Growers, groundskeepers and site crews need to move heavy goods and working equipment, such as sprayers, mowers and monitors, over soft, sloping ground where a van sinks and people should not stand. They need an electric tracked robot chassis: a low carrier on two tracks, driven by radio with a picture from its front, on which each user mounts their own equipment.

It works outdoors in rain, mud and dust, and is washed down. Equipment is fixed with ordinary M8 hardware at any point along the deck, and draws power from the chassis. Charging, switching off and plugging in must be possible with the load in place. A bystander must be able to stop the machine, and it must then hold on any permitted slope. The battery must come out without dismantling the body. It travels on a trailer and passes farm gates. Buyers expect a middle-priced machine that a village workshop can service.

| Target | Value |
|---|---|
| Yearly volume | 60 |
| Payload | 700 kg, centre up to 100 mm above the middle of the deck |
| Slopes | 30° empty, 20° with 300 kg, 15° with 700 kg |
| Full effort without a rest | 15 min |
| Speed | at least 2.5 km/h |
| Supply; rated drive power | 48 V; 6 kW in all |
| Driving time, full load, level | at least 3 h |
| Power for equipment | at least 1.5 kW at 48 V |
| Length, width | at most 2,000 and 1,300 mm |
| Height of deck and aerial | at most 750 mm |
| Mass without load | at most 500 kg |
| Clearance under the hull, laden, level | at least 170 mm |
| Usable deck length for fixings | at least 650 mm |
| Hull protection | IP65 |

The designer's answer:

**What the slopes and turns demand**

1. I take 450 kg for the chassis, so 1,150 kg laden, or 11.3 kN. With 6% rolling resistance, 15° needs 11.3 × (0.26 + 0.06) = 3.6 kN. The 20° and 30° cases need about 3.0 and 2.5 kN.

2. Turning on the spot is harder on each track. With friction of 0.7, 900 mm of ground contact and tracks 940 mm apart, each track needs 0.7 × 11.3 × 0.9 / (4 × 0.94) = 1.9 kN, plus 0.3 kN of rolling. Using the full 2,000 mm of length would stretch the contact to about 1,150 mm and the need to 2.75 kN, so I stay short.

**Two drives in a narrow hull**

3. Each track has its own 3 kW, 1,500 rpm motor, so steering needs no differential. A motor with brake, fan and encoder is 335 mm long. Two in line across the hull need 670 mm before any gearing, and there are 665 mm inside. So the motors lie lengthwise and drive through right-angle worm reducers, 20:1. These are cheap and compact, but lose a fifth of the power.

4. At 75 rpm a sprocket gives 3,000 / 7.85 × 0.8 = 306 N m. On a 103 mm pitch radius that is 3.0 kN a side, 5.9 kN in all, and double for short peaks. Nine teeth at 72 mm pitch give 2.9 km/h. Turning while climbing 15° laden uses the peak range.

5. The worm may not lock, so each motor has a spring-applied 32 N m brake. Holding 15° laden takes 2.9 kN / 2 × 0.103 m / 20 = 7.5 N m, the most of the three slopes, so they hold.

6. The 42CrMo4 shaft is 35 mm at its keyways. Counted as 30 mm there, peak torque gives 115 MPa of shear, and 9 kN of belt load 34 mm away as much in bending; fatigue is still to be calculated. It runs in two 6208 bearings in an aluminium housing on the wall. With 3 kN of pull and 3 kN of pretension, the outer one, 59 mm from the sprocket's middle, carries 6 × 132 / 73 = 10.8 kN, good for over 4,000 h. The housing's flange leaves 10 mm to the track, hence flush countersunk screws.

**Keeping eight wheels on the ground**

7. Four wheels fixed to each side would put up to 5.6 kN on one wheel at a kerb, against 1.4 kN when shared. So the wheels hang in pairs on bell cranks with a coil-over strut between the two cranks: a rising wheel presses its partner down. The end wheels also take the track's pull, so each has an upright strut of 70 N/mm, against 34 N/mm for a pair's strut.

8. Each wheel is two dished PA6 discs that straddle the track's guide teeth with 2 mm a side. They take the side load before the sprocket does.

9. The cranks swing between an 8 mm and a 5 mm plate of S355, carried on three 50 × 3 mm square stubs. I estimate 1.1 kN m at the rear stub on a laden climb, or 1.1 × 10⁶ / 7,980 = 138 MPa. The 2.5 mm wall cannot carry that moment. Backing plates and 100 × 40 mm cross tubes on the floor do.

10. The idler slides on guides. A spring with 35 mm of squeeze at 81 N/mm pushes it with 2.8 kN, for about 1.5 kN in the track. After 5 mm of recoil a tube inside the spring takes the pull. Backing the nut off by 75 mm frees the spring and then lets the idler slide back 40 mm to change a track.

**A load that must not rest on the cover**

11. The 1.5 mm cover is too thin to carry the load. The load stands on two 740 mm aluminium T-slot rails for M8 nuts. Their screws pass through the cover into 5 mm spacer heads on the frame's 30 × 30 × 2 mm tubes. These heads carry the load and also set the squeeze of the foam seal, from 8 to 5 mm. The tubes see about 120 MPa at a screw hole with 700 kg spread evenly.

12. The battery, 400 × 300 × 265 mm, lies low under a hatch between the rails. The 456 × 320 mm opening passes it and its straps. The load covers the hatch, so the isolator and the charge, power and data sockets sit high in the hull walls at the stern.

**A sealed hull that has to shed heat**

13. Vents would let wash water in. I close the hull, with a membrane breather, and let the motor fans stir its air against about 4 m² of wall, estimated at 30 W/K. On the level, 0.5 kW of losses means 17 K of rise. At rated torque, 2 kW would mean 67 K in the end, so that is a 15-minute rating and the drivers cut back when hot.

14. The pack holds 48 V × 100 Ah = 4.8 kWh. Rolling laden takes about 0.55 kW at the tracks and 0.5 kW of losses, so 80% of the charge lasts about 3.7 h.

15. The battery line has a 200 A fuse, isolator and contactor, all in 35 mm² cable. The stop button breaks the contactor's coil, and without supply the brakes close. Downhill the motors could still feed their drivers, so the button must also break the brakes' leads, which it doesn't yet. A power socket fed from ahead of the contactor would let a mower run on, so its feed starts at the plus bar behind it. It passes a diode, so that a mower running down can't feed the drivers and hold the brakes open, and then its own 40 A fuse. The diode costs about 1 V, or 32 W at 1.5 kW, which goes into the tray. Equipment is switched on only once the contactor has closed, or its draw would upset the precharge. That needs a relay, which the model lacks. The motors' cables lie on brackets inside the hull, and no cable crosses a moving joint. The tail lamps' leads leave through sealed plugs, and one plug joins the cover's instruments. The radio link sends out the front camera's picture.

**Making sixty a year**

- Hull, cover, skirts, carriers and cranks: laser-cut, then bent and welded where needed. Sixty sets would not repay press tools.
- Frame: sawn S235 tube. Rails: sawn aluminium extrusion.
- Hubs and pivot bosses: turned, then bored after welding, which would distort finished seats. Carrier holes are reamed in line through the welded pair.
- Wheel discs: turned from nylon rod, 1,200 a year. Lamp hoods: sintered from nylon powder.
- Shafts and axles: turned, with ground bearing seats. Sprockets: laser-cut, with hardened teeth.
- Bought: tracks, motors, reducers, dampers, bearings, battery, drivers, lamps and instruments.

**Assembly and service**

1. Weld and coat the hull, then set its rivet nuts.
2. Build each carrier with cranks, struts, tensioner and wheels, and bolt it on from inside.
3. Lower in the reducers, push the shaft housings through the walls, and add motors and sprockets.
4. Lever the tracks over the retracted idlers, tension them and fit the skirts.
5. Fit lamps and sockets, then the wired tray, battery and straps.
6. Lower the cover on its seals, then screw down rails and hatch.

To retension a track, take off the skirt and turn one nut with a 24 mm spanner.

**Check against the brief**

| Target | Verdict |
|---|---|
| 60 a year | Met: no process needs a costly tool |
| 700 kg payload | To be tested; under an even load the frame tubes (120 MPa) and stubs (138 MPa) stay below S235's 235 MPa, but loads on few feet, weld fatigue and kerb loads are unproven and must be worked out |
| Slopes | Pull met; with a load, at least 10° in hand, and empty about 5°, against tipping when there is no hard stop, by calculation; grip, tipping and hard stops to be tested |
| 15 min at full effort | To be tested |
| Speed | Met: 2.9 km/h |
| 48 V, 6 kW | Met: two 3 kW motors |
| 3 h driving | To be tested; 3.7 h estimated |
| 1.5 kW for equipment | Not shown: 1.5 kW draws 32 A behind the diode, through a 40 A fuse and a 50 A socket; check the fuse for a low battery and a warm hull |
| Length, width | Met: 1,761 mm with the idler fully forward; 1,170 mm; trailer lashing points must be added |
| Height | Met: 670 mm as drawn, about 673 mm standing empty |
| Mass | To be weighed: nominally 400 kg, but I estimate 450 kg |
| Clearance | Met by estimate: 200 mm as drawn, about 193 mm laden |
| Deck length | Met: 740 mm |
| IP65 | To be tested |
| Middle price | Not costed |

With the middle of the rails 65 mm behind that of the wheels, the front would lift at about 21° with 700 kg, only 6° beyond the limit, and with 300 kg at about 27°. I don't accept that, since a 94 mm rise under the front wheels uses up the 6° (900 × sin 6°). So the rails lie 100 mm further forward, with their middle 35 mm ahead of the wheels' middle. I estimate the chassis's own centre of mass about 55 mm behind it, so 700 kg brings the whole to the middle, where it tips no sooner over the nose than over the tail.

That moves the laden centre forward by 100 × 700 / 1,150 = 61 mm, at a height of about 600 mm. The front then lifts at about 26° (tan 21° + 61 / 600 = tan 26°), and with 300 kg at about 30°. The smaller margin, 10°, takes a rise of 156 mm. Empty, with the centre about 335 mm up, it lifts at about 35° ((600 × tan 26° − 55) / 335 = tan 35°). That is too close to 30°, so mass must move forward or down.

Running down these slopes, a stop harder than about 0.2 g (0.1 g empty) can still lift the uphill end, and the brakes can stop harder than that. Whether it then drops back has to be tested, and the brakes must be made to close more gently.

Also open before release, besides the changes and checks named above:

- At peak pull in reverse the slider plates keep 11.7 mm of metal under the rear slot, at an estimated 290 MPa in S355. Notch and fatigue may call for thicker plates.
- The front strut's spring seat passes about 1 mm under those plates at full bump. Weld tolerances can use that up, so it needs more room.
- Peak reverse pull with full load leaves about 20 mm of track slack. I estimate that 41 mm would let the track jump, which needs a test.
- A hard kerb can push an inner crank past its 15° stop to about 18° as the rubber buffer gives; clearances there are unchecked.

Next:

1. Test hard stops down the permitted slopes, nose first and tail first, and the stop button with a mower running.
2. Hold the release until both tests are passed and the open points closed.

design.py (build123d, millimetres) builds the pieces and their assembly, and ends with product, the parts list, where each made piece names the folder of its shop programs. Its other words: bodies: what moves as one, the first standing still; joins: how the copies of a body hold; joints: a tree, each at 0 in the pose drawn; stops: copies that meet at the end of a range; loops: pins that close a linkage; couples: gears, screws, belts and cables; rolls: how it runs on the floor; springs: their two ends; cables: drawn only; order: each copy with the way it comes from, and how far; show: about six seconds of the product at work; along: threaded on before the wire is fixed; carries: the load of its use; yearly: how many are made in a year; spec: the ratings, loads, sizes and flows of such a product; drives: what moves each axis; tools: tool points with their payload. Part 1 of 4:

FILE: design.py
"""Tracked robot chassis: a skid-steered carrier on two rubber tracks. The nose points to -Y, the robot's left is +X."""

import math

from build123d import *


SIDES = (1, -1)  # left, right
LOW = (Align.CENTER, Align.CENTER, Align.MIN)
HIGH = (Align.CENTER, Align.CENTER, Align.MAX)
CLEAR = {4: 4.5, 6: 6.6, 8: 9, 10: 11, 12: 13.5}  # clearance holes
PITCH = {3: 0.5, 4: 0.7, 6: 1, 8: 1.25, 10: 1.5, 12: 1.75, 16: 2, 20: 2.5}  # coarse threads
SEALED_HOLE, BONDED_SEAL = 13, (12.7, 18, 1.5)  # an M12 bolt through the hull, and the seal under its head
RIVET_NUTS = {4: (6, 9, 16, 5, 12.5), 6: (9, 13, 23, 7.5, 19)}  # closed ones: hole, head, length, start and end of the thread
LEAD_IN = 0.5
PRESS = 0.01  # a bearing seat over its bore
SNUG = 0.02  # a keyway under its key
EASE, FLOAT = 0.02, 0.2  # a bore over the standing outer ring of its bearing (H7), and the end play of a pair of these rings
SLIP = 0.04  # a pin or shaft under its bore
WELD_GAP = 0.2  # a cut hole over the boss that is welded in it
SEAM = 0.6  # between two flanges that are welded

# Cover
COVER_T, COVER_BEND = 1.5, 2
COVER_HALF, COVER_TOP, COVER_RIM = 500, 645, 490
BROW_X, BROW_Y = 408, -674  # front corners of the flat top
NOSE_Y, NOSE_Z = -825, 569
SHOULDER_Y = (-100, 415)  # where the flat top has its full width
TAIL_X, TAIL_Y, TAIL_LEAN = 363, 867, 21.5
WAIST_Z = 551  # lower points of the corner facets
KINK_Y = -588  # the cheeks turn in here
CHEEK = ((-812, WAIST_Z), (-772, 522), (-757, COVER_RIM))  # front edge of a cheek
COVER_SCREW_Z = 503
COVER_SCREW_Y = (-222, 351)
CHEEK_SCREW_Y = -730
REAR_SCREW_X, REAR_SCREW_UP = (-298, -119, 119, 298), 19

# Hatch and rails
HATCH_Y, HATCH_W, HATCH_L, HATCH_H = -67, 526, 400, 14
LID_T, LID_RIM, HATCH_R = 2, 12, 10
OPENING_W, OPENING_L = 456, 320
RING_W, RING_L, RING_T = 506, 380, 4
HATCH_GASKET_T, HATCH_BOSS = 12, 12  # free foam, and the diameter of the bosses that the lid seats on
HATCH_SCREWS = [(x, y) for y in (-173, 173) for x in (-198, 0, 198)]
RAIL_Y, RAIL_L, RAIL_W, RAIL_H = -35, 740, 30, 25  # so far forward that 700 kg brings the whole centre of mass over the middle of the wheels
SLOT_W, SLOT_LIP, SLOT_ROOM, SLOT_DEPTH = 8.2, 2.5, 16.5, 9  # T-slot 8 of the 30 series, for M8 nuts
RAIL_SCREWS = [170 * k for k in range(-2, 3)]
RAIL_FLOOR, RAIL_SINK = 8, 11  # under the screw heads, and their counterbore

# Rear panel: places across and up the cover's rear face
PANEL_UP = 104
GAUGE_X, DISPLAY_X, KEY_X, STOP_X = 143, 32, -72, -143
GAUGE_D, DISPLAY_CUT, BUTTON_HOLE = 52, (72, 38), 22.3  # 52 mm gauge, 22 mm panel devices
HOOD_W, HOOD_UP, HOOD_DEPTH, HOOD_T = 406, (80, 138), 34, 3
HOOD_RIM, HOOD_RIM_T = 10, 2  # the lip round its mouth
TAIL_LAMP_X, TAIL_LAMP_UP, TAIL_LAMP_EARS, TAIL_LAMP_LEAD = 348, 84, 70, 8

# Hull
WALL, WALL_BEND = 2.5, 3
HULL_HALF, FLOOR_Z = 335, 200
BOW_Y, BOW_Z, CHIN_Y = -790, 262, -655
BOW_TOP = 571  # the front plate leans back from here
STERN_Y, STERN_KNEE, STERN_TOP = 767, 298, (843, COVER_RIM)
WING_Z, WING_SWEEP, WING_TAB = (485, 560, 545), 18, 36  # foot, top at the root and at the tip
SEAL_T, SEAL_GAP = 8, 5  # soft foam between hull and cover, free and squeezed to the spacer heads of the M6 rivet nuts
SEAL_W, SEAL_EYE, SEAL_SINK = 14, 28, 1.8  # the top seal is narrow, so that the unscrewed ends of the cover can squeeze it; both seals are drawn free, so far into their seats
NOTCH_UP = 60  # the rear frame is open above this
NUT_RELIEF = (32, 46)  # in the rear frame, for the tail lamps' rivet nuts as the cover is lifted
TUBE, TUBE_WALL = 30, 2
TOP_TUBE_Y = (-653, -330, 293, 740)
CROSS, CROSS_WALL = (40, 100), 2.5  # the cross tubes stand on the floor, and take the stubs' moment off the thin walls
PLATE_T = 5
OUTRIGGER_H, OUTRIGGER_TAB = (70, 24), 32
SOCKET_AT, HOLE_PLAY = (700, 590), 0.2  # for the tail lamps' leads, and a fitting's hole over its thread
CABLE_Y, CABLE_Z, CABLE_BRACKET, TIE_SLOT = (-150, 20), 430, (82, 30), (4, 8)  # the cable brackets
# Under the cover's flanks and, but for the breather, aft of the tracks, where a hand reaches them from below: place, thread, and the thread's length
WALL_FITTINGS = {
    1: {"Isolator": ((765, 530), 48, 44), "Breather": ((-420, 545), 12, 10)},
    -1: {"Charge socket": ((775, 522), 30, 26), "Payload socket": ((722, 522), 30, 26), "Data socket": ((765, 572), 12, 14)},
}

# Front fittings
LAMP_X, LAMP_Z, LAMP_FLANGE, LAMP_SCREWS, LAMP_FLANGE_T = 238, 509, 80, 67, 4
VISOR_D, VISOR_WALL, VISOR_L = 68, 3, (20, 46)
LAMP_THREAD = 16
LAMP_FOAM, LAMP_GAP, LAMP_COLLAR = 3, 2, 24  # foam under a hood, free and squeezed; the collar that takes the lamp nut's pull
WINDOW_Z, WINDOW, WINDOW_R = 376, (102, 76), 6
FRAME_FLANGE, FRAME_T, FRAME_RIM, FRAME_H = (160, 124), 6, (122, 94), 22
FRAME_SCREWS = (143, 105)
PANE, PANE_T, PANE_PLAY = (114, 86), 3, 0.3
GASKET_T, GASKET_GAP, FRAME_FEET = 3, 0.8, 1.2  # foam under frame and pane, free; it is squeezed to the heads of the M4 rivet nuts and the frame's feet on them
STATUS_Z, CLAMP_Z, CLAMP_SCREWS = 543, 516, 16  # the status lamp, and the two screws of its lead's clamp
ANTENNA_AT, ANTENNA_L, ANTENNA_HOLE = (240, -765), 75, 18  # on the front plate's slope; the whip comes up through the cover's nose, and ends just under the rails' top

# Track: 230 x 72 x 48 with steel cores
TRACK_X, TRACK_W, TRACK_LINKS = 470, 230, 48
BELT_T, LUG_H, CORD_DEPTH = 18, 18, 10
GUIDE_H, GUIDE_X, TRACK_HOLE = 22, (14, 38), 24  # the guide teeth run 2 inside the wheels' discs, which take the side load before the sprocket meets its holes

# Wheels
WHEEL_D, ROLLER_D = 176, 120
WHEEL_Y = (-450, -136, 136, 450)
WHEEL_Z = BELT_T + LUG_H + WHEEL_D / 2
IDLER, ROLLER = (-745, 296), (210, 346)
DISC_IN, DISC_OUT, DISH, DISC_RIM, DISH_SLOPE = 40, 77, 14, 7, 12  # faces from the track's middle
DISC_HOLES, DISC_HOLE_D, DISC_PCD, DISC_BOSS = 6, 25, 100, 33
CAP_D, CAP_T, CAP_BOSS = 50, 4, (26, 2)
HUB_D, HUB_HALF, HUB_LIP = 64, 38, 45
WHEEL_BEARING = (25, 52, 15)  # 6205
BEARING_OUT = 31  # outer faces of the wheel bearings
WHEEL_CLIP = (55, 2.15, 2, 4.7)  # DIN 472 52 x 2: groove, its width, thickness, ring width
AXLE_END, AXLE_COLLAR, END_THREAD = 24, 30, 18
NIP = 0.2  # a shaft ends so far inside what its cap clamps

# Skirt
SKIRT_X, SKIRT_T, SKIRT_Z = 556, 3, (139, 353)
SKIRT_NOSE = ((-525, SKIRT_Z[1]), (-660, 312), (-658, 215), (-525, 172))
SKIRT_TAIL = ((542, 168), (587, 259), (572, SKIRT_Z[1]))
SCALLOP_R, SCALLOP_TOP = 100, 175
NOTCH_AT, NOTCH_R = (226, 379), 68
VENT, VENT_Z, VENT_PITCH, VENT_ROWS = (8, 38), 286, 40.7, ((-405, 14), (312, 5))
EYE_AT, EYE_R, EYE_W, EYE_ARC = (-594, 266), 24, 6, 110
SKIRT_BLOCKS, SKIRT_PAIR = ((-507, 307), (-365, 220), (31, 338), (365, 220), (474, 338)), 24
SKIRT_BLOCK, SKIRT_THREAD = (40, 12), 12

# Carrier and suspension
CARRIER_IN = 28  # inner faces of the carrier plates from the track's middle
CARRIER_T, OUTER_T = 8, 5  # the plate on the stubs, and the outer one
STUB_Y, STUB_Z, STUB, STUB_WALL = (-520, -293, 293), 285, 50, 3
GUSSET_DROP, GUSSET_OFF, GUSSET_TOE = (22, 66), 17, 12  # under a bogie's stub, at the hull and at the carrier
WEB, WEBS = (34, 12), ((-545, 274), (-140, 258), (293, 322))  # they tie the outer carrier plate to the inner one
SADDLE_TOP = 364  # the roller's hub lies in a saddle that stays under the track's guide teeth
SPANNER_NOTCH, SPANNER_DROP, SOCKET_HOLE = (-300, -178), 40, 26  # the outer plate is open for a spanner on the tension nut, and for a socket on the struts' bolts
PAD, PAD_T, PAD_BOLTS = 110, 12, 76  # flange of a stub
PAIR_Y, PIVOT_OFF, PIVOT_Z = 293, 30, 165
PIVOT_D, BOSS_D, END_PLAY, EYE_PLAY = 25, 42, 0.5, 0.2  # play at each side of a crank, and of a strut's eye
BUSH = (32, 20, 39, 3.5)  # sintered bush: outside, length, flange, its thickness
PIVOT_PIN, GUIDE_PIN = (PIVOT_D, 32, 8, 16, 26), (16, 22, 7, 12, 21)  # shank, hexagon and its height, thread and its length
FORK_IN = 13  # inner faces of a crank's plates
CRANK_EYE, CRANK_TAIL = (70, 80), (193, -27)  # from the pivot, toward the wheel and up
CRANK_R = {"pivot": 28, "hub": 40, "eye": 14, "post": 24}
SWING = 15
STRUT_L, STRUT_TILT = 200, 23  # as it stands
STRUT_TRAVEL, END_TRAVEL = (19.5, 48), (10, 48)  # out and in, of a pair's strut and of an upright one
BUMPER, BUMPER_GIVE = (28, 12), 6  # on an upright strut's rod: diameter and height, and how far it is squeezed at full bump
STRUT_SEAT, EYE_PIN, EYE_HOLE = 36, GUIDE_PIN[0], 10.3  # an eye turns on a pin, or on a sleeve that its M10 bolt clamps
STRUT_SPRING = {"wire": 7, "outer": 52, "active_coils": 8, "free_length": 153, "fitted_length": STRUT_L - 2 * STRUT_SEAT}  # 34 N/mm; it still presses on its collar when the strut is right out
END_SPRING = {**STRUT_SPRING, "wire": 8, "active_coils": 7, "free_length": 143}  # 70 N/mm: the end wheels take the track's pull as well as most of the payload
BUFFER_Y, BUFFER, BUFFER_PAD_L = 125, (40, 20, 23), 296
BUMP_PLATE_L, BUMP_PLATE_OFF = 40, 5  # it closes an inner crank's fork where the buffer meets it, so far beyond the wheel's axis

# Tensioner
TAKE_UP = (-40, 15)  # of the slots: back to fit a track, and forward for one that has stretched
RECOIL = 5  # the idler gives this much before the stop tube takes the track's pull
SLIDER_IN, SLIDER_H, SLIDER_NECK, SLIDER_STEP, SLIDER_BLOCK = 22, 56, 22, -545, (35, 25)  # aft of the step it reaches only its neck below the rod
GUIDE_Y, GUIDE_D, GUIDE_PLAY = -595, 20, 0.6
ROD_D, ROD_L, TENSION_NUT_H, JAM_NUT_H = 16, 410, 19.6, 8
STOP_TUBE = (28, 4)  # it also keeps the spring straight
ANCHOR_Y, ANCHOR_H, ANCHOR_T = 58, 52, 12
TENSION_SPRING = {"wire": 10, "outer": 52, "active_coils": 17, "free_length": 275, "fitted_length": 240}  # 2.8 kN, for 1.5 kN in the track
SEAT_T, SEAT_SPIGOT = 4, (31, 14)

# Drive
SPROCKET, SPROCKET_TEETH, SPROCKET_T = (605, 312), 9, 15
SPROCKET_ROOT, SPROCKET_TIP, GULLET_R = 93, 111, 28  # the teeth go right through the belt
SPROCKET_HUB, SPROCKET_FLANGE, SPROCKET_PCD, SPROCKET_BOLTS = (56, 436, 522), (100, 14), 78, 6
DRIVE_BEARING, DRIVE_BEARING_X = (40, 80, 18), (329, 402)  # 6208
DRIVE_CLIP = (83.5, 2.65, 2.5, 7)  # DIN 472 80 x 2.5
SHAFT_SEAL = (40, 62, 7)
HOUSING_D, HOUSING_END, HOUSING_FLANGE, HOUSING_SPIGOT = 100, 432, (210, 10), 5
O_RING, O_GROOVE = (195, 3), (4, 2.3)  # ISO 3601 bore and cord; width and depth of its groove in the flange, which seats on the wall itself
SUNK_HEAD = 26.9  # ISO 10642 M12: flush, since the track's edge runs past the flange
SHAFT_D, SHAFT_NECK, SHAFT_COLLAR = 35, 38, 48
KEY = (10, 8, 80, 5, 3.3)  # DIN 6885 A: width, height, length, depth in shaft and hub
DRIVE_POST_Y, DRIVE_POST_WALL, DOUBLER_TOP = 480, 3, 425  # they carry the sprocket's pull into floor, stern and frame
WORM_RISE, RATIO, EFFICIENCY = 90, 20, 0.8  # size 90 worm reducer
REDUCER_HALF, REDUCER_SLEEVE, REDUCER_REACH, REDUCER_INPUT = 65, 70, 151, 130
OUTPUT_FLANGE = (210, 175, 152, 18)  # outside, bolt circle, recess, thickness
MOTOR_FLANGE = (250, 215, 180, 14)  # IEC 100 B5: outside, bolt circle, spigot, thickness
MOTOR_SHAFT, MOTOR_D, MOTOR_L = (28, 60, 8), 160, 214
MOTOR_WATTS, MOTOR_RPM, OVERLOAD = 3000, 1500, 2
BRAKE, ENCODER = (148, 55), (58, 34)
FAN, COWL = (140, 16), (164, 32, 30)  # on the motor's tail; the cowl's diameter, its room behind the brake and its lap on the fins

# Battery and electrics
BATTERY, BATTERY_Z, BATTERY_POSTS, BATTERY_PLUG = (400, 300, 265), 216, ((70, -80), (-20, -95)), (-90, -95)
MAIN_FUSE = (24, 62, 30)  # it sits on the plus post, under the hatch
BEARER, BEARER_WALL = 40, 3
STRAP_W, STRAP_T, STRAP_FOOT, STRAP_SCREW_X, STRAP_Y = 30, 2, 22, 215, 130  # straps, screws and battery pass the hatch
STRAP_PAD, STRAP_GAP = (360, 6), 4  # foam under a strap: length and thickness, and squeezed
CLINCH = (8.7, 0.9, 11, 4)  # M6 clinch nut: shank and its length, body and its height
TRAY_HALF, TRAY_Y, TRAY_T, TRAY_SCREW_X = 295, (-690, -262), 5, 283
FOOT_T = 5  # mounting feet of the units on the tray
UNITS = {  # length, width, height, screw holes, places
    "Motor driver": ((150, 200, 62), [(x, y) for x in (-60, 60) for y in (-92, 92)], [(195, -420), (-195, -420)]),
    "Contactor": ((78, 56, 66), [(-33, 0), (33, 0)], [(-76, -376)]),
    "Bus bar": ((140, 28, 24), [(-63, 0), (63, 0)], [(0, -440), (0, -490)]),
    "Fuse box": ((140, 52, 36), [(-63, 0), (63, 0)], [(20, -292)]),
    "Payload diode": ((34, 92, 32), [(0, -39), (0, 39)], [(95, -372)]),
    "Converter": ((124, 80, 38), [(-55, 0), (55, 0)], [(220, -630)]),
    "Receiver": ((66, 34, 18), [(-27, 0), (27, 0)], [(0, -585)]),
}
BOARD, BOARD_AT, BOARD_T, BOARD_HOLES, STANDOFF = (150, 90), (-175, -635), 1.6, (140, 80), 10
BOARD_PLUGS = {  # middle of each connector on the board
    "supply": (56, 35), "left driver": (34, 35), "right driver": (10, 35), "contactor": (-14, 35), "cover": (-46, 35),
    "receiver": (65, 6), "camera": (50, -35), "left lamp": (26, -35), "status lamp": (7, -35), "battery": (-11, -35), "payload": (-31, -35), "right lamp": (-50, -35),
}
BRACKET_W, BRACKET_FOOT, BRACKET_FACE, CAMERA_SCREWS = 64, 36, -693, 40
CAMERA = (56, 56, 54)
PLUG, PLUG_SCREWS = (110, 26, 24), 96

# Sizes that follow from those above
HULL_IN = HULL_HALF - WALL
RAIL_X = HULL_IN - TUBE / 2  # over the frame's long tubes
FRAME_TOP = COVER_TOP - COVER_T - SEAL_GAP
FRAME_FRONT = TOP_TUBE_Y[0] - TUBE / 2
LINING = HULL_IN - PLATE_T  # inner face of the backing plates and doublers
CARRIER_OUT, CARRIER_BACK = CARRIER_IN + OUTER_T, CARRIER_IN + CARRIER_T
STUB_L = TRACK_X - CARRIER_BACK - HULL_HALF - PAD_T
SKIRT_BLOCK_L = SKIRT_X - SKIRT_T - TRACK_X - CARRIER_OUT
BOSS_HALF = CARRIER_IN - END_PLAY - BUSH[3]
DISC_WEB = DISC_OUT - DISH
BEARING_IN = BEARING_OUT - WHEEL_BEARING[2]
CRANK_HUB = (WHEEL_Y[3] - PAIR_Y - PIVOT_OFF, WHEEL_Z - PIVOT_Z)
STRUT_FOOT = (PAIR_Y + PIVOT_OFF + CRANK_TAIL[0], PIVOT_Z + CRANK_TAIL[1])
STRUT_HEAD = (STRUT_FOOT[0] - STRUT_L * math.sin(math.radians(STRUT_TILT)), STRUT_FOOT[1] + STRUT_L * math.cos(math.radians(STRUT_TILT)))
ROD_Z = STRUT_HEAD[1]
PAIR_Z = PIVOT_Z + CRANK_EYE[1]
BUMP_PLATE_T = CRANK_R["hub"] - HUB_D / 2
BUFFER_Z = round(PIVOT_Z + Vector(*CRANK_HUB).rotate(Axis.Z, SWING).Y + CRANK_R["hub"]) + BUFFER[1]
REDUCER_X = LINING - REDUCER_REACH
MOTOR_Y, MOTOR_Z = SPROCKET[0] - REDUCER_INPUT, SPROCKET[1] + WORM_RISE
HOUSING_FACE = HULL_HALF
SHAFT_ENDS = (REDUCER_X - REDUCER_SLEEVE + 2, SPROCKET_HUB[2] - NIP)
KEY_X_AT = (REDUCER_X, (SPROCKET_HUB[1] + SPROCKET_HUB[2]) / 2)
TRAY_Z = FLOOR_Z + WALL + CROSS[1] + SEAL_GAP + TRAY_T
SPRING_START = ANCHOR_Y - TENSION_SPRING["fitted_length"]
BACK_OFF = TENSION_SPRING["free_length"] - TENSION_SPRING["fitted_length"] - TAKE_UP[0]  # the tension nut's way to the rod's jam nut: it frees the spring, and then the idler
BLOCK_Y = SPRING_START - SEAT_T - TENSION_NUT_H - BACK_OFF - JAM_NUT_H - SLIDER_BLOCK[1]
STOP_TUBE_L = ANCHOR_T + TENSION_SPRING["fitted_length"] - (SEAT_SPIGOT[1] - SEAT_T) - RECOIL
NOSE_SLOPE = (COVER_TOP - NOSE_Z) / (BROW_Y - NOSE_Y)
BOW_REACH = FRAME_FRONT - BOW_Y - WALL * math.sin(math.atan(NOSE_SLOPE))  # the front plate's edge meets the first top tube
BOW_END = (BOW_Y + BOW_REACH, BOW_TOP + BOW_REACH * NOSE_SLOPE)
REAR = Plane((0, TAIL_Y, COVER_RIM), (-1, 0, 0), (0, math.cos(math.radians(TAIL_LEAN)), math.sin(math.radians(TAIL_LEAN))))  # the cover's rear face
COVER_INSET = COVER_T + SEAL_GAP
FRONT = Plane.XZ.offset(-BOW_Y)  # the front plate's face
ANTENNA_SEAT = Plane((*ANTENNA_AT, BOW_TOP + (ANTENNA_AT[1] - BOW_Y) * NOSE_SLOPE), (1, 0, 0), (0, -NOSE_SLOPE, 1))
KNUCKLE = 10  # the whip's swivel above that seat


def tail_y(z, inset=0):
    """The cover's rear face, or a plane so far inside it, at height z."""
    lean = math.radians(TAIL_LEAN)
    return TAIL_Y - (z - COVER_RIM) * math.tan(lean) - inset / math.cos(lean)


def facet_x(y, z):
    """The cover's long front facet; at the waist it is also the cheek."""
    taper = (COVER_HALF - BROW_X) / (SHOULDER_Y[0] - BROW_Y)
    flare = taper * (SHOULDER_Y[0] - KINK_Y) / (COVER_TOP - WAIST_Z)
    return BROW_X + taper * (y - BROW_Y) + flare * (COVER_TOP - z)


def cheek_screw(side):
    """The seat of the screw in a cheek, and the way out."""
    along = Vector(side * (COVER_HALF - facet_x(CHEEK_SCREW_Y, WAIST_Z)), KINK_Y - CHEEK_SCREW_Y).normalized()
    return Plane((side * facet_x(CHEEK_SCREW_Y, WAIST_Z), CHEEK_SCREW_Y, COVER_SCREW_Z), along, (side * along.Y, -abs(along.X), 0))


def on_rear(x, up, out=0):
    return REAR.location * Pos(-x, up, out)


def square(a, b=None):
    """The corners of a hole pattern."""
    return [(i * a / 2, j * (b or a) / 2) for i in (-1, 1) for j in (-1, 1)]


def circle_of(diameter, count, start=0):
    return [(diameter / 2 * math.cos(a), diameter / 2 * math.sin(a)) for a in (math.radians(start + 360 * k / count) for k in range(count))]


def rims(part, radius, *heights):
    """The round edges of that radius at those heights."""
    return [e for e in part.edges().filter_by(GeomType.CIRCLE) if abs(e.radius - radius) < 1e-3 and any(abs(e.arc_center.Z - z) < 1e-3 for z in heights)]


def belt_runs(wheels):
    """For wheels (x, y, radius) taken anticlockwise: the direction, in radians, of the outward normal of the run that leaves each."""
    return [math.atan2(b[1] - a[1], b[0] - a[0]) - math.acos((a[2] - b[2]) / math.dist(a[:2], b[:2])) for a, b in zip(wheels, wheels[1:] + wheels[:1])]


def wrapped(wheels, more=0):
    """The face inside a belt that is drawn round the wheels."""
    turns, edges = belt_runs(wheels), []
    rim = lambda w, a: Vector(w[0] + (w[2] + more) * math.cos(a), w[1] + (w[2] + more) * math.sin(a))
    for k, wheel in enumerate(wheels):
        start, end = turns[k - 1], turns[k - 1] + (turns[k] - turns[k - 1]) % math.tau
        edges.append(Edge.make_three_point_arc(rim(wheel, start), rim(wheel, (start + end) / 2), rim(wheel, end)))
        edges.append(Edge.make_line(rim(wheel, end), rim(wheels[(k + 1) % len(wheels)], end)))
    return Face(Wire(edges))


def folded(panels, bends, thickness, radius, inside):
    """Sheet metal from its panels, each given by its corners on the outside. The pairs in bends hang together by a bend; where other panels meet, they leave a seam to weld, and where three meet, a relief."""
    loops, normals = {}, {}
    for name, corners in panels.items():
        points = [Vector(p) for p in corners]
        normal = sum((a.cross(b) for a, b in zip(points, points[1:] + points[:1])), Vector()).normalized()
        outward = normal.dot(points[0] - Vector(inside)) > 0
        loops[name], normals[name] = (points, normal) if outward else (points[::-1], -normal)
    sides = lambda points: list(zip(points, points[1:] + points[:1]))

    def neighbour(name, a, b):
        way = (b - a).normalized()
        for other in (n for n in loops if n != name):
            for c, d in sides(loops[other]):
                if max((p - a).cross(way).length for p in (c, d)) < 1e-4 and min((c - a).dot(way), (b - a).length) - max((d - a).dot(way), 0) > 1:
                    return other

    solids, tangents, neck = [], {}, thickness / 2  # a bend keeps its width for the length of the neck
    for name, points in loops.items():
        lines, others = [], []
        for a, b in sides(points):
            other, way, back = neighbour(name, a, b), (b - a).normalized(), 0
            if other is not None:
                half = math.tan(math.radians(normals[name].get_angle(normals[other]) / 2))
                back = (radius + thickness) * half + neck if (name, other) in bends or (other, name) in bends else thickness * half + SEAM / 2
            lines.append((a + normals[name].cross(way) * back, way))
            others.append(other)
        corners = [p + u * ((q - p).cross(v).dot(normals[name]) / u.cross(v).dot(normals[name])) for (p, u), (q, v) in zip(lines[-1:] + lines, lines)]
        reliefs = [thickness * (sum(any((p - q).length < 1e-4 for q in loop) for loop in loops.values()) > 2) for p in points]
        edges = [(a + way * start, b - way * end) for (a, b), (_, way), (start, end) in zip(sides(corners), lines, sides(reliefs))]
        tangents.update({(name, other): edge for other, edge in zip(others, edges)})
        outline = [p for (a, b), (_, relief) in zip(edges, sides(reliefs)) for p in ((a, b) if relief else (a,))]
        solids.append(Solid.extrude(Face(Wire.make_polygon(outline)), normals[name] * -thickness))
    for parent, child in bends:
        (a, b), (c, d), normal = tangents[parent, child], tangents[child, parent], normals[parent]
        way = (b - a).normalized()
        out, angle = way.cross(normal) * neck, normal.get_angle(normals[child])
        a, b = a + out + way * max((d - a).dot(way), 0), a + out + way * min((c - a).dot(way), (b - a).length)
        section, axis = Face(Wire.make_polygon([a, b, b - normal * thickness, a - normal * thickness])), Axis(a - normal * (radius + thickness), way)
        solids += [Solid.extrude(section, -out), Solid.revolve(section, angle, axis), Solid.extrude(section, out).rotate(axis, angle)]
    return solids[0].fuse(*solids[1:], tol=1e-5).clean()


def bent_strip(points, thickness, radius):
    """The section of a bent strip. The points give one face of it; the metal lies to their left."""
    points = [Vector(p) for p in points]
    ways = [(b - a).normalized() for a, b in zip(points, points[1:])]
    lefts = [Vector(-w.Y, w.X) for w in ways]
    faces = []
    for depth in (0, thickness):
        at, edges = points[0] + lefts[0] * depth, []
        for k, corner in enumerate(points[1:-1]):
            hand = math.copysign(1, ways[k].cross(ways[k + 1]).Z)
            reach = radius + thickness * (hand > 0)
            centre = corner - ways[k] * (reach * math.tan(math.radians(ways[k].get_angle(ways[k + 1]) / 2))) + lefts[k] * (hand * reach)
            arc = [centre + n.normalized() * (depth - hand * reach) for n in (lefts[k], lefts[k] + lefts[k + 1], lefts[k + 1])]
            edges += [Edge.make_line(at, arc[0]), Edge.make_three_point_arc(*arc)]
            at = arc[2]
        faces += [*edges, Edge.make_line(at, points[-1] + lefts[-1] * depth)]
    ends = [Edge.make_line(p, p + n * thickness) for p, n in ((points[0], lefts[0]), (points[-1], lefts[-1]))]
    return Face(Wire(faces + ends))


def box_section(size, wall, height=None):
    height = height or size
    with BuildSketch() as section:
        RectangleRounded(size, height, 1.5 * wall)
        RectangleRounded(size - 2 * wall, height - 2 * wall, 0.5 * wall, mode=Mode.SUBTRACT)
    return section.sketch


# ---------------------------------------------------------------- cover


def make_cover():
    """One blank, folded into facets; the seams are TIG welded."""
    brow, nose = (BROW_X, BROW_Y, COVER_TOP), (facet_x(NOSE_Y, NOSE_Z), NOSE_Y, NOSE_Z)
    fore, aft = [(COVER_HALF, y, COVER_TOP) for y in SHOULDER_Y]
    crown, hip, heel = (TAIL_X, tail_y(COVER_TOP), COVER_TOP), (COVER_HALF, tail_y(WAIST_Z), WAIST_Z), (COVER_HALF, TAIL_Y, COVER_RIM)
    kink, chin = (COVER_HALF, KINK_Y, WAIST_Z), (COVER_HALF, KINK_Y, COVER_RIM)
    cheek = [(facet_x(y, WAIST_Z), y, z) for y, z in CHEEK]
    hand = lambda points, side: [(side * x, y, z) for x, y, z in points]
    across = lambda *points: [*points, *hand(points[::-1], -1)]
    panels = {"top": across(brow, fore, aft, crown), "nose": across(brow, nose), "rear": across(crown, hip, heel)}
    bends = [("top", "nose"), ("top", "rear")]
    for side in SIDES:
        panels |= {
            ("front facet", side): hand([brow, fore, kink, cheek[0], nose], side),
            ("rear facet", side): hand([aft, crown, hip], side),
            ("flank", side): hand([fore, aft, hip, heel, chin, kink], side),
            ("cheek", side): hand([kink, chin, *cheek[::-1]], side),
        }
        bends += [("top", (name, side)) for name in ("front facet", "rear facet", "flank")] + [(("flank", side), ("cheek", side))]
    shell, through = folded(panels, bends, COVER_T, COVER_BEND, (0, 0, COVER_RIM)), 4 * COVER_T
    with BuildPart() as cover:
        add(shell)
        with BuildSketch(Plane.XY.offset(COVER_TOP)):
            with Locations((0, HATCH_Y)):
                RectangleRounded(OPENING_W, OPENING_L, HATCH_R)
            with Locations(*[(side * RAIL_X, RAIL_Y + y) for side in SIDES for y in RAIL_SCREWS]):
                Circle(CLEAR[6] / 2)
        extrude(amount=-through, mode=Mode.SUBTRACT)
        with Locations(*COVER_SCREWS):
            Cylinder(CLEAR[6] / 2, through, mode=Mode.SUBTRACT)
        whip = ANTENNA_SEAT.offset(KNUCKLE).origin
        with Locations(Plane((whip.X, whip.Y, NOSE_Z + (whip.Y - NOSE_Y) * NOSE_SLOPE), z_dir=ANTENNA_SEAT.z_dir)):
            Cylinder(ANTENNA_HOLE / 2, through, mode=Mode.SUBTRACT)
        with BuildSketch(REAR):
            with Locations((-GAUGE_X, PANEL_UP)):
                Circle(GAUGE_D / 2 + 0.25)
            with Locations((-DISPLAY_X, PANEL_UP)):
                Rectangle(*DISPLAY_CUT)
            with Locations((-KEY_X, PANEL_UP), (-STOP_X, PANEL_UP)):
                Circle(BUTTON_HOLE / 2)
            with Locations(*[(side * TAIL_LAMP_X, TAIL_LAMP_UP) for side in SIDES]):
                Circle(TAIL_LAMP_LEAD / 2)
                with GridLocations(TAIL_LAMP_EARS, 0, 2, 1):
                    Circle(RIVET_NUTS[4][0] / 2)
        extrude(amount=-through, mode=Mode.SUBTRACT)
    return cover.part


COVER_SCREWS = [
    *[Plane((side * COVER_HALF, y, COVER_SCREW_Z), z_dir=(side, 0, 0)).location for side in SIDES for y in COVER_SCREW_Y],
    *[cheek_screw(side).location for side in SIDES],
    *[on_rear(x, REAR_SCREW_UP) for x in REAR_SCREW_X],
]


def make_panel_hood():
    with BuildPart() as hood:
        extrude(bent_strip([(HOOD_W / 2, HOOD_UP[0]), (HOOD_W / 2, HOOD_UP[1]), (-HOOD_W / 2, HOOD_UP[1]), (-HOOD_W / 2, HOOD_UP[0])], HOOD_T, WALL_BEND), HOOD_DEPTH, (0, 0, 1))
    return hood.part


def make_hood_rim():
    height = HOOD_UP[1] - HOOD_UP[0]
    with BuildPart() as rim:
        with BuildSketch() as outline:
            with Locations((0, HOOD_UP[0])):
                Rectangle(HOOD_W, height, align=(Align.CENTER, Align.MIN))
                fillet(outline.vertices().group_by(Axis.Y)[-1], WALL_BEND + HOOD_T)
                Rectangle(HOOD_W - 2 * HOOD_RIM, height - HOOD_RIM, align=(Align.CENTER, Align.MIN), mode=Mode.SUBTRACT)
        extrude(amount=HOOD_RIM_T)
    return rim.part


def hatch_outline(hole):
    with BuildSketch() as ring:
        RectangleRounded(RING_W, RING_L, HATCH_R)
        RectangleRounded(OPENING_W, OPENING_L, HATCH_R, mode=Mode.SUBTRACT)
        with Locations(*HATCH_SCREWS):
            Circle(hole / 2, mode=Mode.SUBTRACT)
    return ring.sketch


def make_hatch_ring():
    with BuildPart() as ring:
        extrude(hatch_outline(HATCH_BOSS + WELD_GAP), RING_T)
    return ring.part


def make_hatch_boss():
    """The lid seats on it, and the cover closes its thread from below."""
    with BuildPart() as boss:
        Cylinder(HATCH_BOSS / 2, HATCH_H - LID_T, align=LOW)
        Hole(6 / 2)  # M6
    return boss.part


def make_hatch_gasket():
    with BuildPart() as gasket:
        extrude(hatch_outline(HATCH_BOSS + 2), HATCH_GASKET_T)
    return gasket.part


def make_hatch_lid():
    corners = [(-HATCH_W / 2, -HATCH_L / 2), (HATCH_W / 2, -HATCH_L / 2), (HATCH_W / 2, HATCH_L / 2), (-HATCH_W / 2, HATCH_L / 2)]
    rim = {k: [(*corners[k - 1], 0), (*corners[k], 0), (*corners[k], -LID_RIM), (*corners[k - 1], -LID_RIM)] for k in range(4)}
    pan = folded({"top": corners, **rim}, [("top", k) for k in rim], LID_T, LID_T, (0, 0, -LID_RIM))
    with BuildPart() as lid:
        add(pan)
        with Locations(*HATCH_SCREWS):
            Hole(CLEAR[6] / 2)
    return lid.part


def rail_section():
    """Outline and hollows of the extrusion."""
    half = [(RAIL_W / 2 - 1, 0), (RAIL_W / 2, 1), (RAIL_W / 2, RAIL_H - 1), (RAIL_W / 2 - 1, RAIL_H), (SLOT_W / 2, RAIL_H), (SLOT_W / 2, RAIL_H - SLOT_LIP),
            (SLOT_ROOM / 2, RAIL_H - SLOT_LIP), (SLOT_ROOM / 2, RAIL_H - SLOT_DEPTH + 2), (SLOT_ROOM / 2 - 2, RAIL_H - SLOT_DEPTH)]
    hollow = [(7.5, 3), (RAIL_W / 2 - 3, 3), (RAIL_W / 2 - 3, 13), (7.5, 13)]
    return half + [(-x, z) for x, z in half[::-1]], [[(side * x, z) for x, z in hollow] for side in SIDES]


def make_rail():
    outline, hollows = rail_section()
    with BuildPart() as rail:
        with BuildSketch(Plane.YZ):
            Polygon(*outline, align=None)
            for hollow in hollows:
                Polygon(*hollow, align=None, mode=Mode.SUBTRACT)
        extrude(amount=RAIL_L / 2, both=True)
        with Locations(*[(x, 0, RAIL_H) for x in RAIL_SCREWS]):
            CounterBoreHole(CLEAR[6] / 2, RAIL_SINK / 2, RAIL_H - RAIL_FLOOR)
    return rail.part


def make_top_seal():
    """It runs along the middle of the frame's tubes, round each rail screw, and aft into the rear seal."""
    end = tail_y(COVER_TOP) - COVER_T - COVER_BEND
    with BuildPart() as seal:
        with BuildSketch():
            for way, mode in ((1, Mode.ADD), (-1, Mode.SUBTRACT)):
                start = TOP_TUBE_Y[0] - way * SEAL_W / 2
                with Locations((0, start)):
                    Rectangle(2 * RAIL_X + way * SEAL_W, end - start, align=(Align.CENTER, Align.MIN), mode=mode)
            with Locations(*[(side * RAIL_X, RAIL_Y + y) for side in SIDES for y in RAIL_SCREWS]):
                Circle(SEAL_EYE / 2)
                Circle(RIVET_NUTS[6][1] / 2 + 1, mode=Mode.SUBTRACT)
        extrude(amount=SEAL_T)
    return seal.part


def rear_opening():
    """Where the instruments and the tail lamps' rivet nuts come through the rear frame and its seal."""
    with BuildSketch() as opening:
        with Locations((0, NOTCH_UP)):
            RectangleRounded(2 * (HULL_IN - TUBE), 200, 8, align=(Align.CENTER, Align.MIN))
        with Locations(*[(side * (HULL_IN - TUBE + 2), TAIL_LAMP_UP + 15) for side in SIDES]):
            RectangleRounded(*NUT_RELIEF, 6)
    return opening.sketch


def make_rear_seal():
    foot, top = REAR_SCREW_UP - 12, (COVER_TOP - COVER_T - COVER_RIM) / math.cos(math.radians(TAIL_LEAN)) - 1
    with BuildPart() as seal:
        with BuildSketch():
            with Locations((0, foot)):
                Rectangle(2 * HULL_HALF, top - foot, align=(Align.CENTER, Align.MIN))
            add(rear_opening(), mode=Mode.SUBTRACT)
            with Locations(*[(x, REAR_SCREW_UP) for x in REAR_SCREW_X]):
                Circle(RIVET_NUTS[6][1] / 2 + 0.5, mode=Mode.SUBTRACT)
        extrude(amount=SEAL_T)
    return seal.part


# ---------------------------------------------------------------- hull

CHIN = (BOW_Y + WALL, BOW_Z)
KEEL = [CHIN, (CHIN_Y, FLOOR_Z), (STERN_Y, FLOOR_Z), (STERN_Y, STERN_KNEE), STERN_TOP]
LEDGE = (tail_y(STERN_TOP[1], COVER_INSET), STERN_TOP[1])
DRIVE_BOLTS = circle_of(OUTPUT_FLANGE[1], 4, 45)


def hull_wall(fittings):
    under = WALL * math.hypot(1, NOSE_SLOPE)  # the front plate's slope lies on this edge
    bow = (BOW_Y + WALL, BOW_TOP + WALL * NOSE_SLOPE - under)
    with BuildPart() as side:
        with BuildSketch(Plane.YZ) as outline:
            Polygon(*KEEL, LEDGE, (tail_y(FRAME_TOP, COVER_INSET), FRAME_TOP), (FRAME_FRONT, FRAME_TOP), (FRAME_FRONT, bow[1] + (FRAME_FRONT - bow[0]) * NOSE_SLOPE), bow, align=None)
            fillet([v for v in outline.vertices() if any(math.dist((v.X, v.Y), p) < 0.01 for p in (bow, LEDGE, *KEEL[1:3]))], WALL_BEND + WALL)
            with Locations(*[(y, STUB_Z) for y in STUB_Y]), Locations(*square(PAD_BOLTS)):
                Circle(CLEAR[12] / 2, mode=Mode.SUBTRACT)
            with Locations(SPROCKET):
                Circle(OUTPUT_FLANGE[2] / 2 + 0.5, mode=Mode.SUBTRACT)
                with Locations(*DRIVE_BOLTS):
                    Circle(CLEAR[12] / 2, mode=Mode.SUBTRACT)
            for at, thread, _ in ((SOCKET_AT, *SOCKET[2:]), *fittings.values()):
                with Locations(at):
                    Circle((thread + HOLE_PLAY) / 2, mode=Mode.SUBTRACT)
        extrude(amount=WALL / 2, both=True)
    return side.part


def make_hull_side():
    """The left wall, with the isolator."""
    return hull_wall(WALL_FITTINGS[1])


def make_right_hull_side():
    """It carries the sockets for charger and payload."""
    return hull_wall(WALL_FITTINGS[-1])


def make_belly():
    rise = Vector(STERN_TOP) - Vector(KEEL[3])
    stern = Vector(STERN_TOP) - rise.normalized() * (WALL * rise.X / rise.Y)  # its inner edge meets the rear frame
    with BuildPart() as belly:
        extrude(Plane.YZ * bent_strip([*KEEL[:-1], stern], WALL, WALL_BEND), HULL_IN, both=True)
    return belly.part


def make_front_plate():
    """Its swept wings carry the cover's cheeks."""
    half, seat = HULL_HALF + 3, cheek_screw(1).offset(-COVER_INSET)
    sweep = Vector(math.cos(math.radians(WING_SWEEP)), math.sin(math.radians(WING_SWEEP)))
    root = Vector(half, BOW_Y)
    tip = root + sweep * ((seat.origin - root).dot(seat.z_dir) / sweep.dot(seat.z_dir))
    end = tip + seat.x_dir * WING_TAB
    upright = lambda a, b, top, side: [(side * p.X, p.Y, z) for p, z in ((a, WING_Z[0]), (b, WING_Z[0]), (b, WING_Z[2]), (a, top))]
    panels = {
        "face": [(-half, BOW_Y, BOW_Z - 1), (half, BOW_Y, BOW_Z - 1), (half, BOW_Y, BOW_TOP), (-half, BOW_Y, BOW_TOP)],
        "slope": [(-HULL_HALF, BOW_Y, BOW_TOP), (HULL_HALF, BOW_Y, BOW_TOP), (HULL_HALF, *BOW_END), (-HULL_HALF, *BOW_END)],
    }
    bends = [("face", "slope")]
    for side in SIDES:
        panels |= {("wing", side): upright(root, tip, WING_Z[1], side), ("tab", side): upright(tip, end, WING_Z[2], side)}
        bends += [("face", ("wing", side)), (("wing", side), ("tab", side))]
    shell = folded(panels, bends, WALL, WALL_BEND, (0, 0, WING_Z[0]))
    with BuildPart() as plate:
        add(shell)
        with BuildSketch(FRONT):
            with Locations((0, WINDOW_Z)):
                RectangleRounded(*WINDOW, WINDOW_R)
                with Locations(*square(*FRAME_SCREWS)):
                    Circle(RIVET_NUTS[4][0] / 2)
            with Locations(*[(side * LAMP_X, LAMP_Z) for side in SIDES]):
                Circle(LAMP_THREAD / 2 + 0.25)
                with Locations(*square(LAMP_SCREWS)):
                    Circle(RIVET_NUTS[4][0] / 2)
            with Locations((0, STATUS_Z)):
                Circle((STATUS_LAMP[2] + HOLE_PLAY) / 2)
            with Locations((0, CLAMP_Z)), GridLocations(CLAMP_SCREWS, 0, 2, 1):
                Circle(CLEAR[4] / 2)
        extrude(amount=-2 * WALL, mode=Mode.SUBTRACT)
        with Locations(ANTENNA_SEAT):
            Cylinder((ANTENNA[2] + HOLE_PLAY) / 2, 4 * WALL, mode=Mode.SUBTRACT)
        with Locations(*[cheek_screw(side).location for side in SIDES]):
            Cylinder(RIVET_NUTS[6][0] / 2, 2 * (COVER_INSET + WALL) + 1, mode=Mode.SUBTRACT)
    return plate.part


def make_rear_frame():
    """It closes the stern behind the cover's rear face, and is open where the instruments come in."""
    top = FRAME_TOP + 0.2
    with BuildPart() as frame:
        extrude(Plane.YZ * bent_strip([(STERN_TOP[0] - 12, LEDGE[1]), LEDGE, (tail_y(top, COVER_INSET), top)], WALL, WALL_BEND), HULL_IN, both=True)
        with BuildSketch(REAR):
            add(rear_opening())
            with Locations(*[(x, REAR_SCREW_UP) for x in REAR_SCREW_X]):
                Circle(RIVET_NUTS[6][0] / 2)
        extrude(amount=-COVER_INSET - WALL - 1, mode=Mode.SUBTRACT)
    return frame.part


TOP_RAIL_START, TOP_RAIL_END = FRAME_FRONT + TUBE, tail_y(FRAME_TOP - TUBE / 2, COVER_INSET + WALL)


def make_top_rail():
    with BuildPart() as rail:
        extrude(Plane.XZ.offset(-TOP_RAIL_START) * box_section(TUBE, TUBE_WALL), TOP_RAIL_START - TOP_RAIL_END - TUBE)
        split(bisect_by=Plane((0, TOP_RAIL_END, 0), z_dir=REAR.z_dir), keep=Keep.BOTTOM)
        with Locations(*[(0, RAIL_Y + y, TUBE / 2) for y in RAIL_SCREWS]):
            Hole(RIVET_NUTS[6][0] / 2, TUBE / 2)
    return rail.part


def make_front_tube():
    """It runs from wall to wall: the walls close its ends, and it closes the top rails' mouths."""
    with BuildPart() as tube:
        extrude(Plane.YZ * box_section(TUBE, TUBE_WALL), HULL_IN, both=True)
    return tube.part


def make_top_tube():
    with BuildPart() as tube:
        extrude(Plane.YZ * box_section(TUBE, TUBE_WALL), HULL_IN - TUBE, both=True)
    return tube.part


def make_plug_tube():
    """The last top tube carries the plug of the cover's harness."""
    with BuildPart() as tube:
        add(make_top_tube())
        with Locations(Plane.XZ.offset(TUBE / 2)), GridLocations(PLUG_SCREWS, 0, 2, 1):
            Hole(RIVET_NUTS[4][0] / 2, TUBE / 2)
    return tube.part


POST_L = FRAME_TOP - TUBE - STUB_Z - PAD / 2


def make_post():
    with BuildPart() as post:
        extrude(box_section(TUBE, TUBE_WALL), POST_L)
    return post.part


DRIVE_POST_L = FRAME_TOP - TUBE - FLOOR_Z - WALL


def make_drive_post():
    with BuildPart() as post:
        extrude(box_section(TUBE, DRIVE_POST_WALL), DRIVE_POST_L)
    return post.part


def make_cable_bracket():
    """It stands out from the wall; the motor's cables lie on it and are tied through its slots."""
    with BuildPart() as bracket:
        with BuildSketch():
            Rectangle(*CABLE_BRACKET, align=(Align.MAX, Align.CENTER))
            with Locations((-CABLE_BRACKET[0] + 6, 0), (-CABLE_BRACKET[0] + 34, 0), (-CABLE_BRACKET[0] + 58, 0)):
                SlotOverall(*TIE_SLOT[::-1], rotation=90, mode=Mode.SUBTRACT)
        extrude(amount=-PLATE_T)
        fillet(bracket.edges().filter_by(Axis.Z).group_by(Axis.X)[0], 5)
    return bracket.part


def make_cross_tube():
    with BuildPart() as tube:
        extrude(Plane.YZ * box_section(CROSS[0], CROSS_WALL, CROSS[1]), LINING, both=True)
        with Locations(*[(side * TRAY_SCREW_X, 0, CROSS[1] / 2) for side in SIDES]):
            Hole(RIVET_NUTS[6][0] / 2, CROSS[1] / 2)
    return tube.part


def make_backing_plate():
    """Its origin lies in line with the stub, and its foot stands on the floor."""
    with BuildPart() as plate:
        with BuildSketch(Plane.YZ) as outline:
            with Locations((0, PAD / 2)):
                Rectangle(PAD, STUB_Z + PAD / 2 - FLOOR_Z - WALL, align=(Align.CENTER, Align.MAX))
            fillet(outline.vertices().group_by(Axis.Y)[-1], 8)
            with Locations(*square(PAD_BOLTS)):
                Circle(SEALED_HOLE / 2, mode=Mode.SUBTRACT)
        extrude(amount=PLATE_T / 2, both=True)
    return plate.part


def make_doubler():
    with BuildPart() as plate:
        with BuildSketch(Plane.YZ) as outline:
            with Locations((DRIVE_POST_Y + TUBE / 2, FLOOR_Z + WALL)):
                Rectangle(STERN_Y - WALL - DRIVE_POST_Y - TUBE / 2, DOUBLER_TOP - FLOOR_Z - WALL, align=Align.MIN)
            fillet(outline.vertices().group_by(Axis.X)[-1], 8)
            with Locations(SPROCKET):
                Circle(OUTPUT_FLANGE[2] / 2 + 0.1, mode=Mode.SUBTRACT)
                with Locations(*DRIVE_BOLTS):
                    Circle(CLEAR[12] / 2, mode=Mode.SUBTRACT)
        extrude(amount=PLATE_T / 2, both=True)
    return plate.part


OUTRIGGER_L = COVER_HALF - COVER_INSET - HULL_HALF


def make_outrigger():
    """Its origin lies on the hull's wall, in line with the cover's screw."""
    web, foot = -OUTRIGGER_TAB + 11, -OUTRIGGER_H[1] / 2
    with BuildPart() as outrigger:
        extrude(Pos(0, 0, foot) * bent_strip([(0, web), (OUTRIGGER_L, web), (OUTRIGGER_L, web + OUTRIGGER_TAB)], WALL, WALL_BEND), OUTRIGGER_H[0], (0, 0, 1))
        with BuildSketch(Plane.XZ):
            Polygon((0, foot), (OUTRIGGER_L, foot), (OUTRIGGER_L, -foot), (OUTRIGGER_L - 25, -foot), (0, foot + OUTRIGGER_H[0]), align=None)
        extrude(amount=OUTRIGGER_TAB, both=True, mode=Mode.INTERSECT)
        with Locations(Plane.YZ.offset(OUTRIGGER_L)):
            Hole(RIVET_NUTS[6][0] / 2, 2 * WALL)
    return outrigger.part


BEARER_SCREW = BATTERY[1] / 2 + 1 + BEARER_WALL - STRAP_Y

def make_bearer():
    with BuildPart() as bearer:
        with BuildSketch(Plane.YZ):
            Polygon((0, 0), (BEARER, 0), (BEARER, BEARER_WALL), (BEARER_WALL, BEARER_WALL), (BEARER_WALL, BEARER), (0, BEARER), align=None)
        extrude(amount=HULL_IN, both=True)
        with Locations(*[(side * STRAP_SCREW_X, BEARER_SCREW) for side in SIDES]):
            Hole(CLINCH[0] / 2)
    return bearer.part


def make_battery_strap():
    x, top = BATTERY[0] / 2 + WALL_BEND, BATTERY[2] + STRAP_GAP
    with BuildPart() as strap:
        extrude(Plane.XZ * bent_strip([(-x - STRAP_FOOT, 0), (-x, 0), (-x, top), (x, top), (x, 0), (x + STRAP_FOOT, 0)], STRAP_T, STRAP_T), STRAP_W / 2, both=True)
        with Locations(*[(side * STRAP_SCREW_X, 0) for side in SIDES]):
            Hole(CLEAR[6] / 2)
    return strap.part


def make_strap_pad():
    with BuildPart() as pad:
        Box(STRAP_PAD[0], STRAP_W, STRAP_PAD[1], align=HIGH)
    return pad.part


# ---------------------------------------------------------------- front fittings


GASKET_HOLE = RIVET_NUTS[4][1] + 0.5


def make_window_frame():
    with BuildPart() as frame:
        with BuildSketch():
            RectangleRounded(*FRAME_FLANGE, WINDOW_R)
        extrude(amount=FRAME_T)
        with BuildSketch():
            RectangleRounded(*FRAME_RIM, WINDOW_R)
        extrude(amount=FRAME_H)
        with BuildSketch():
            RectangleRounded(*WINDOW, WINDOW_R)
        extrude(amount=FRAME_H, mode=Mode.SUBTRACT)
        with BuildSketch():  # room for the foam, between four feet
            Rectangle(*FRAME_FLANGE)
            with Locations(*square(*FRAME_SCREWS)):
                Circle(RIVET_NUTS[4][1] / 2, mode=Mode.SUBTRACT)
        extrude(amount=FRAME_FEET, mode=Mode.SUBTRACT)
        with BuildSketch():
            RectangleRounded(PANE[0] + 2 * PANE_PLAY, PANE[1] + 2 * PANE_PLAY, WINDOW_R)
        extrude(amount=FRAME_FEET + PANE_T, mode=Mode.SUBTRACT)
        with Locations(*square(*FRAME_SCREWS)):
            Hole(CLEAR[4] / 2)
    return frame.part


def make_pane():
    with BuildPart() as pane:
        with BuildSketch():
            RectangleRounded(*PANE, WINDOW_R)
        extrude(amount=PANE_T)
    return pane.part


def make_window_gasket():
    with BuildPart() as gasket:
        with BuildSketch():
            RectangleRounded(*FRAME_FLANGE, WINDOW_R)
            RectangleRounded(*WINDOW, WINDOW_R, mode=Mode.SUBTRACT)
            with Locations(*square(*FRAME_SCREWS)):
                Circle(GASKET_HOLE / 2, mode=Mode.SUBTRACT)
        extrude(amount=GASKET_T)
    return gasket.part


def lamp_flange(bore, hole):
    with BuildSketch() as flange:
        RectangleRounded(LAMP_FLANGE, LAMP_FLANGE, (LAMP_FLANGE - LAMP_SCREWS) / 2)
        Circle(bore / 2, mode=Mode.SUBTRACT)
        with Locations(*square(LAMP_SCREWS)):
            Circle(hole / 2, mode=Mode.SUBTRACT)
    return flange.sketch


def make_lamp_gasket():
    with BuildPart() as gasket:
        extrude(lamp_flange(LAMP_COLLAR + 0.5, GASKET_HOLE), LAMP_FOAM)
    return gasket.part


def make_lamp_hood():
    r = VISOR_D / 2
    with BuildPart() as hood:
        Cylinder(r, VISOR_L[1], align=LOW)
        Cylinder(r - VISOR_WALL, VISOR_L[1], align=LOW, mode=Mode.SUBTRACT)
        with BuildSketch(Plane.YZ):  # the peak
            with BuildLine():
                Polyline((r / 2, VISOR_L[1]), (-r - 1, VISOR_L[1]), (-r - 1, VISOR_L[0]), (-r / 2, VISOR_L[0]))
                TangentArc((-r / 2, VISOR_L[0]), (r / 2, VISOR_L[1]), tangent=(1, 0))
            make_face()
        extrude(amount=r + 1, both=True, mode=Mode.SUBTRACT)
        extrude(lamp_flange(LAMP_THREAD + 0.5, CLEAR[4]), LAMP_FLANGE_T)
        for places, outside, bore, height in ((square(LAMP_SCREWS), RIVET_NUTS[4][1], CLEAR[4], LAMP_GAP - GASKET_GAP), ([(0, 0)], LAMP_COLLAR, LAMP_THREAD + 0.5, LAMP_GAP)):
            with BuildSketch(), Locations(*places):  # it seats on the rivet nuts and on the plate
                Circle(outside / 2)
                Circle(bore / 2, mode=Mode.SUBTRACT)
            extrude(amount=-height)
    return hood.part


# ---------------------------------------------------------------- track, wheels and skirt

TRACK_WHEELS = [(*SPROCKET, SPROCKET_ROOT), (*ROLLER, ROLLER_D / 2), (*IDLER, WHEEL_D / 2), (WHEEL_Y[0], WHEEL_Z, WHEEL_D / 2), (WHEEL_Y[3], WHEEL_Z, WHEEL_D / 2)]


def track_places(shift):
    """A place for each link, shifted by a part of the pitch: X across the track, Z outward from its running face. A core lies at the back of the sprocket."""
    turns, stretches = belt_runs(TRACK_WHEELS), []
    for k, (y, z, r) in enumerate(TRACK_WHEELS):
        ahead = TRACK_WHEELS[(k + 1) % len(TRACK_WHEELS)]
        stretches.append(((r + CORD_DEPTH) * ((turns[k] - turns[k - 1]) % math.tau), y, z, r, turns[k - 1], True))
        stretches.append((math.sqrt(math.dist((y, z), ahead[:2]) ** 2 - (r - ahead[2]) ** 2), y, z, r, turns[k], False))
    whole, start, places = sum(s[0] for s in stretches), (SPROCKET_ROOT + CORD_DEPTH) * (-turns[-1] % math.tau), []
    for link in range(TRACK_LINKS):
        run = (start + (link + shift) * whole / TRACK_LINKS) % whole
        for length, y, z, r, turn, curved in stretches:
            if run <= length:
                turn, run = (turn + run / (r + CORD_DEPTH), 0) if curved else (turn, run)
                out = Vector(0, math.cos(turn), math.sin(turn))
                places.append(Plane(Vector(0, y, z) + out * r + Vector(0, -out.Z, out.Y) * run, (1, 0, 0), out).location)
                break
            run -= length
    return places


def tapered_block(foot, crown, low, high):
    """A block with flat flanks between two outlines whose sides are parallel."""
    a, b = [[(*p, z) for p in points] for points, z in ((foot, low), (crown, high))]
    flanks = [[a[k - 1], a[k], b[k], b[k - 1]] for k in range(len(a))]
    return Solid(Shell([Face(Wire.make_polygon(corners)) for corners in (a, b, *flanks)]))


def make_track():
    """Endless rubber track with staggered block lugs, sprocket holes and two rows of guide teeth."""
    lug = tapered_block([(11.5, -13), (31.5, -28), (114.5, -28), (114.5, 22), (11.5, 22)], [(22, -4.5), (36, -15), (97, -15), (97, 9), (22, 9)], 9, BELT_T + LUG_H)
    tooth = tapered_block([(GUIDE_X[0], -18), (GUIDE_X[1], -18), (GUIDE_X[1], 18), (GUIDE_X[0], 18)], [(GUIDE_X[0] + 2, -6), (GUIDE_X[1] - 3, -6), (GUIDE_X[1] - 3, 6), (GUIDE_X[0] + 2, 6)], 2, -GUIDE_H)
    hole = Solid.extrude(Face(Wire.make_polygon([(-TRACK_HOLE / 2, y, z) for y, z in ((-30, -6), (30, -6), (18, 10), (18, BELT_T + 2), (-18, BELT_T + 2), (-18, 10))])), (TRACK_HOLE, 0, 0))
    turned = Rot(0, 0, 180)
    with BuildPart() as track:
        with BuildSketch(Plane.YZ):
            add(wrapped(TRACK_WHEELS, BELT_T))
            add(wrapped(TRACK_WHEELS), mode=Mode.SUBTRACT)
        extrude(amount=TRACK_W / 2, both=True)
        for end in (0, -1):
            edge = track.faces().sort_by(Axis.X)[end]
            chamfer(edge.edges(), 4, 30, reference=edge)
        add([at * lug for at in track_places(0.25)] + [at * turned * lug for at in track_places(0.75)] + [at * turn * tooth for at in track_places(0) for turn in (Location(), turned)])
        add([at * hole for at in track_places(0.5)], mode=Mode.SUBTRACT)
        split(bisect_by=Plane.XY, keep=Keep.TOP)  # the lugs flatten on the floor
    return track.part


def disc_section(diameter):
    """A dished disc, from the track's middle outward."""
    r = diameter / 2
    with BuildSketch(Plane.XZ) as section:
        Polygon((AXLE_END / 2, BEARING_OUT), (DISC_BOSS / 2, BEARING_OUT), (DISC_BOSS / 2, DISC_IN), (r, DISC_IN), (r, DISC_OUT), (r - DISC_RIM, DISC_OUT),
                (r - DISC_RIM - DISH_SLOPE, DISC_WEB), (AXLE_END / 2, DISC_WEB), align=None)
    return section.sketch


def make_wheel_disc():
    with BuildPart() as disc:
        revolve(disc_section(WHEEL_D))
        chamfer(rims(disc, WHEEL_D / 2, DISC_IN, DISC_OUT), 2)
        chamfer(rims(disc, AXLE_END / 2, BEARING_OUT), LEAD_IN)
        with Locations(*circle_of(DISC_PCD, DISC_HOLES)):
            Hole(DISC_HOLE_D / 2)
    return disc.part


def make_roller_disc():
    with BuildPart() as disc:
        revolve(disc_section(ROLLER_D))
        chamfer(rims(disc, ROLLER_D / 2, DISC_IN, DISC_OUT), 2)
        chamfer(rims(disc, AXLE_END / 2, BEARING_OUT), LEAD_IN)
    return disc.part


def make_cap():
    with BuildPart() as cap:
        Cylinder(CAP_D / 2, CAP_T, align=LOW)
        Cylinder(CAP_BOSS[0] / 2, CAP_T + CAP_BOSS[1], align=LOW)
        chamfer(rims(cap, CAP_D / 2, CAP_T), 1)
        chamfer(rims(cap, CAP_BOSS[0] / 2, CAP_T + CAP_BOSS[1]), LEAD_IN)
        Hole(CLEAR[8] / 2)
    return cap.part


def make_axle(stock=0):
    """Live axle of a twin wheel; stock is left on the bearing seats for grinding."""
    end, seat = DISC_WEB - NIP, (WHEEL_BEARING[0] + PRESS) / 2 + stock
    with BuildPart() as axle:
        Cylinder((AXLE_END - SLIP) / 2, 2 * end)
        Cylinder(seat, 2 * (BEARING_OUT - NIP))
        Cylinder(AXLE_COLLAR / 2, 2 * BEARING_IN)
        chamfer(rims(axle, (AXLE_END - SLIP) / 2, -end, end), 1)
        chamfer(rims(axle, seat, NIP - BEARING_OUT, BEARING_OUT - NIP), 0.3 + stock)
        with Locations(Plane.XY.offset(end), Plane.YX.offset(end)):
            Hole(8 / 2, END_THREAD)  # M8
    return axle.part
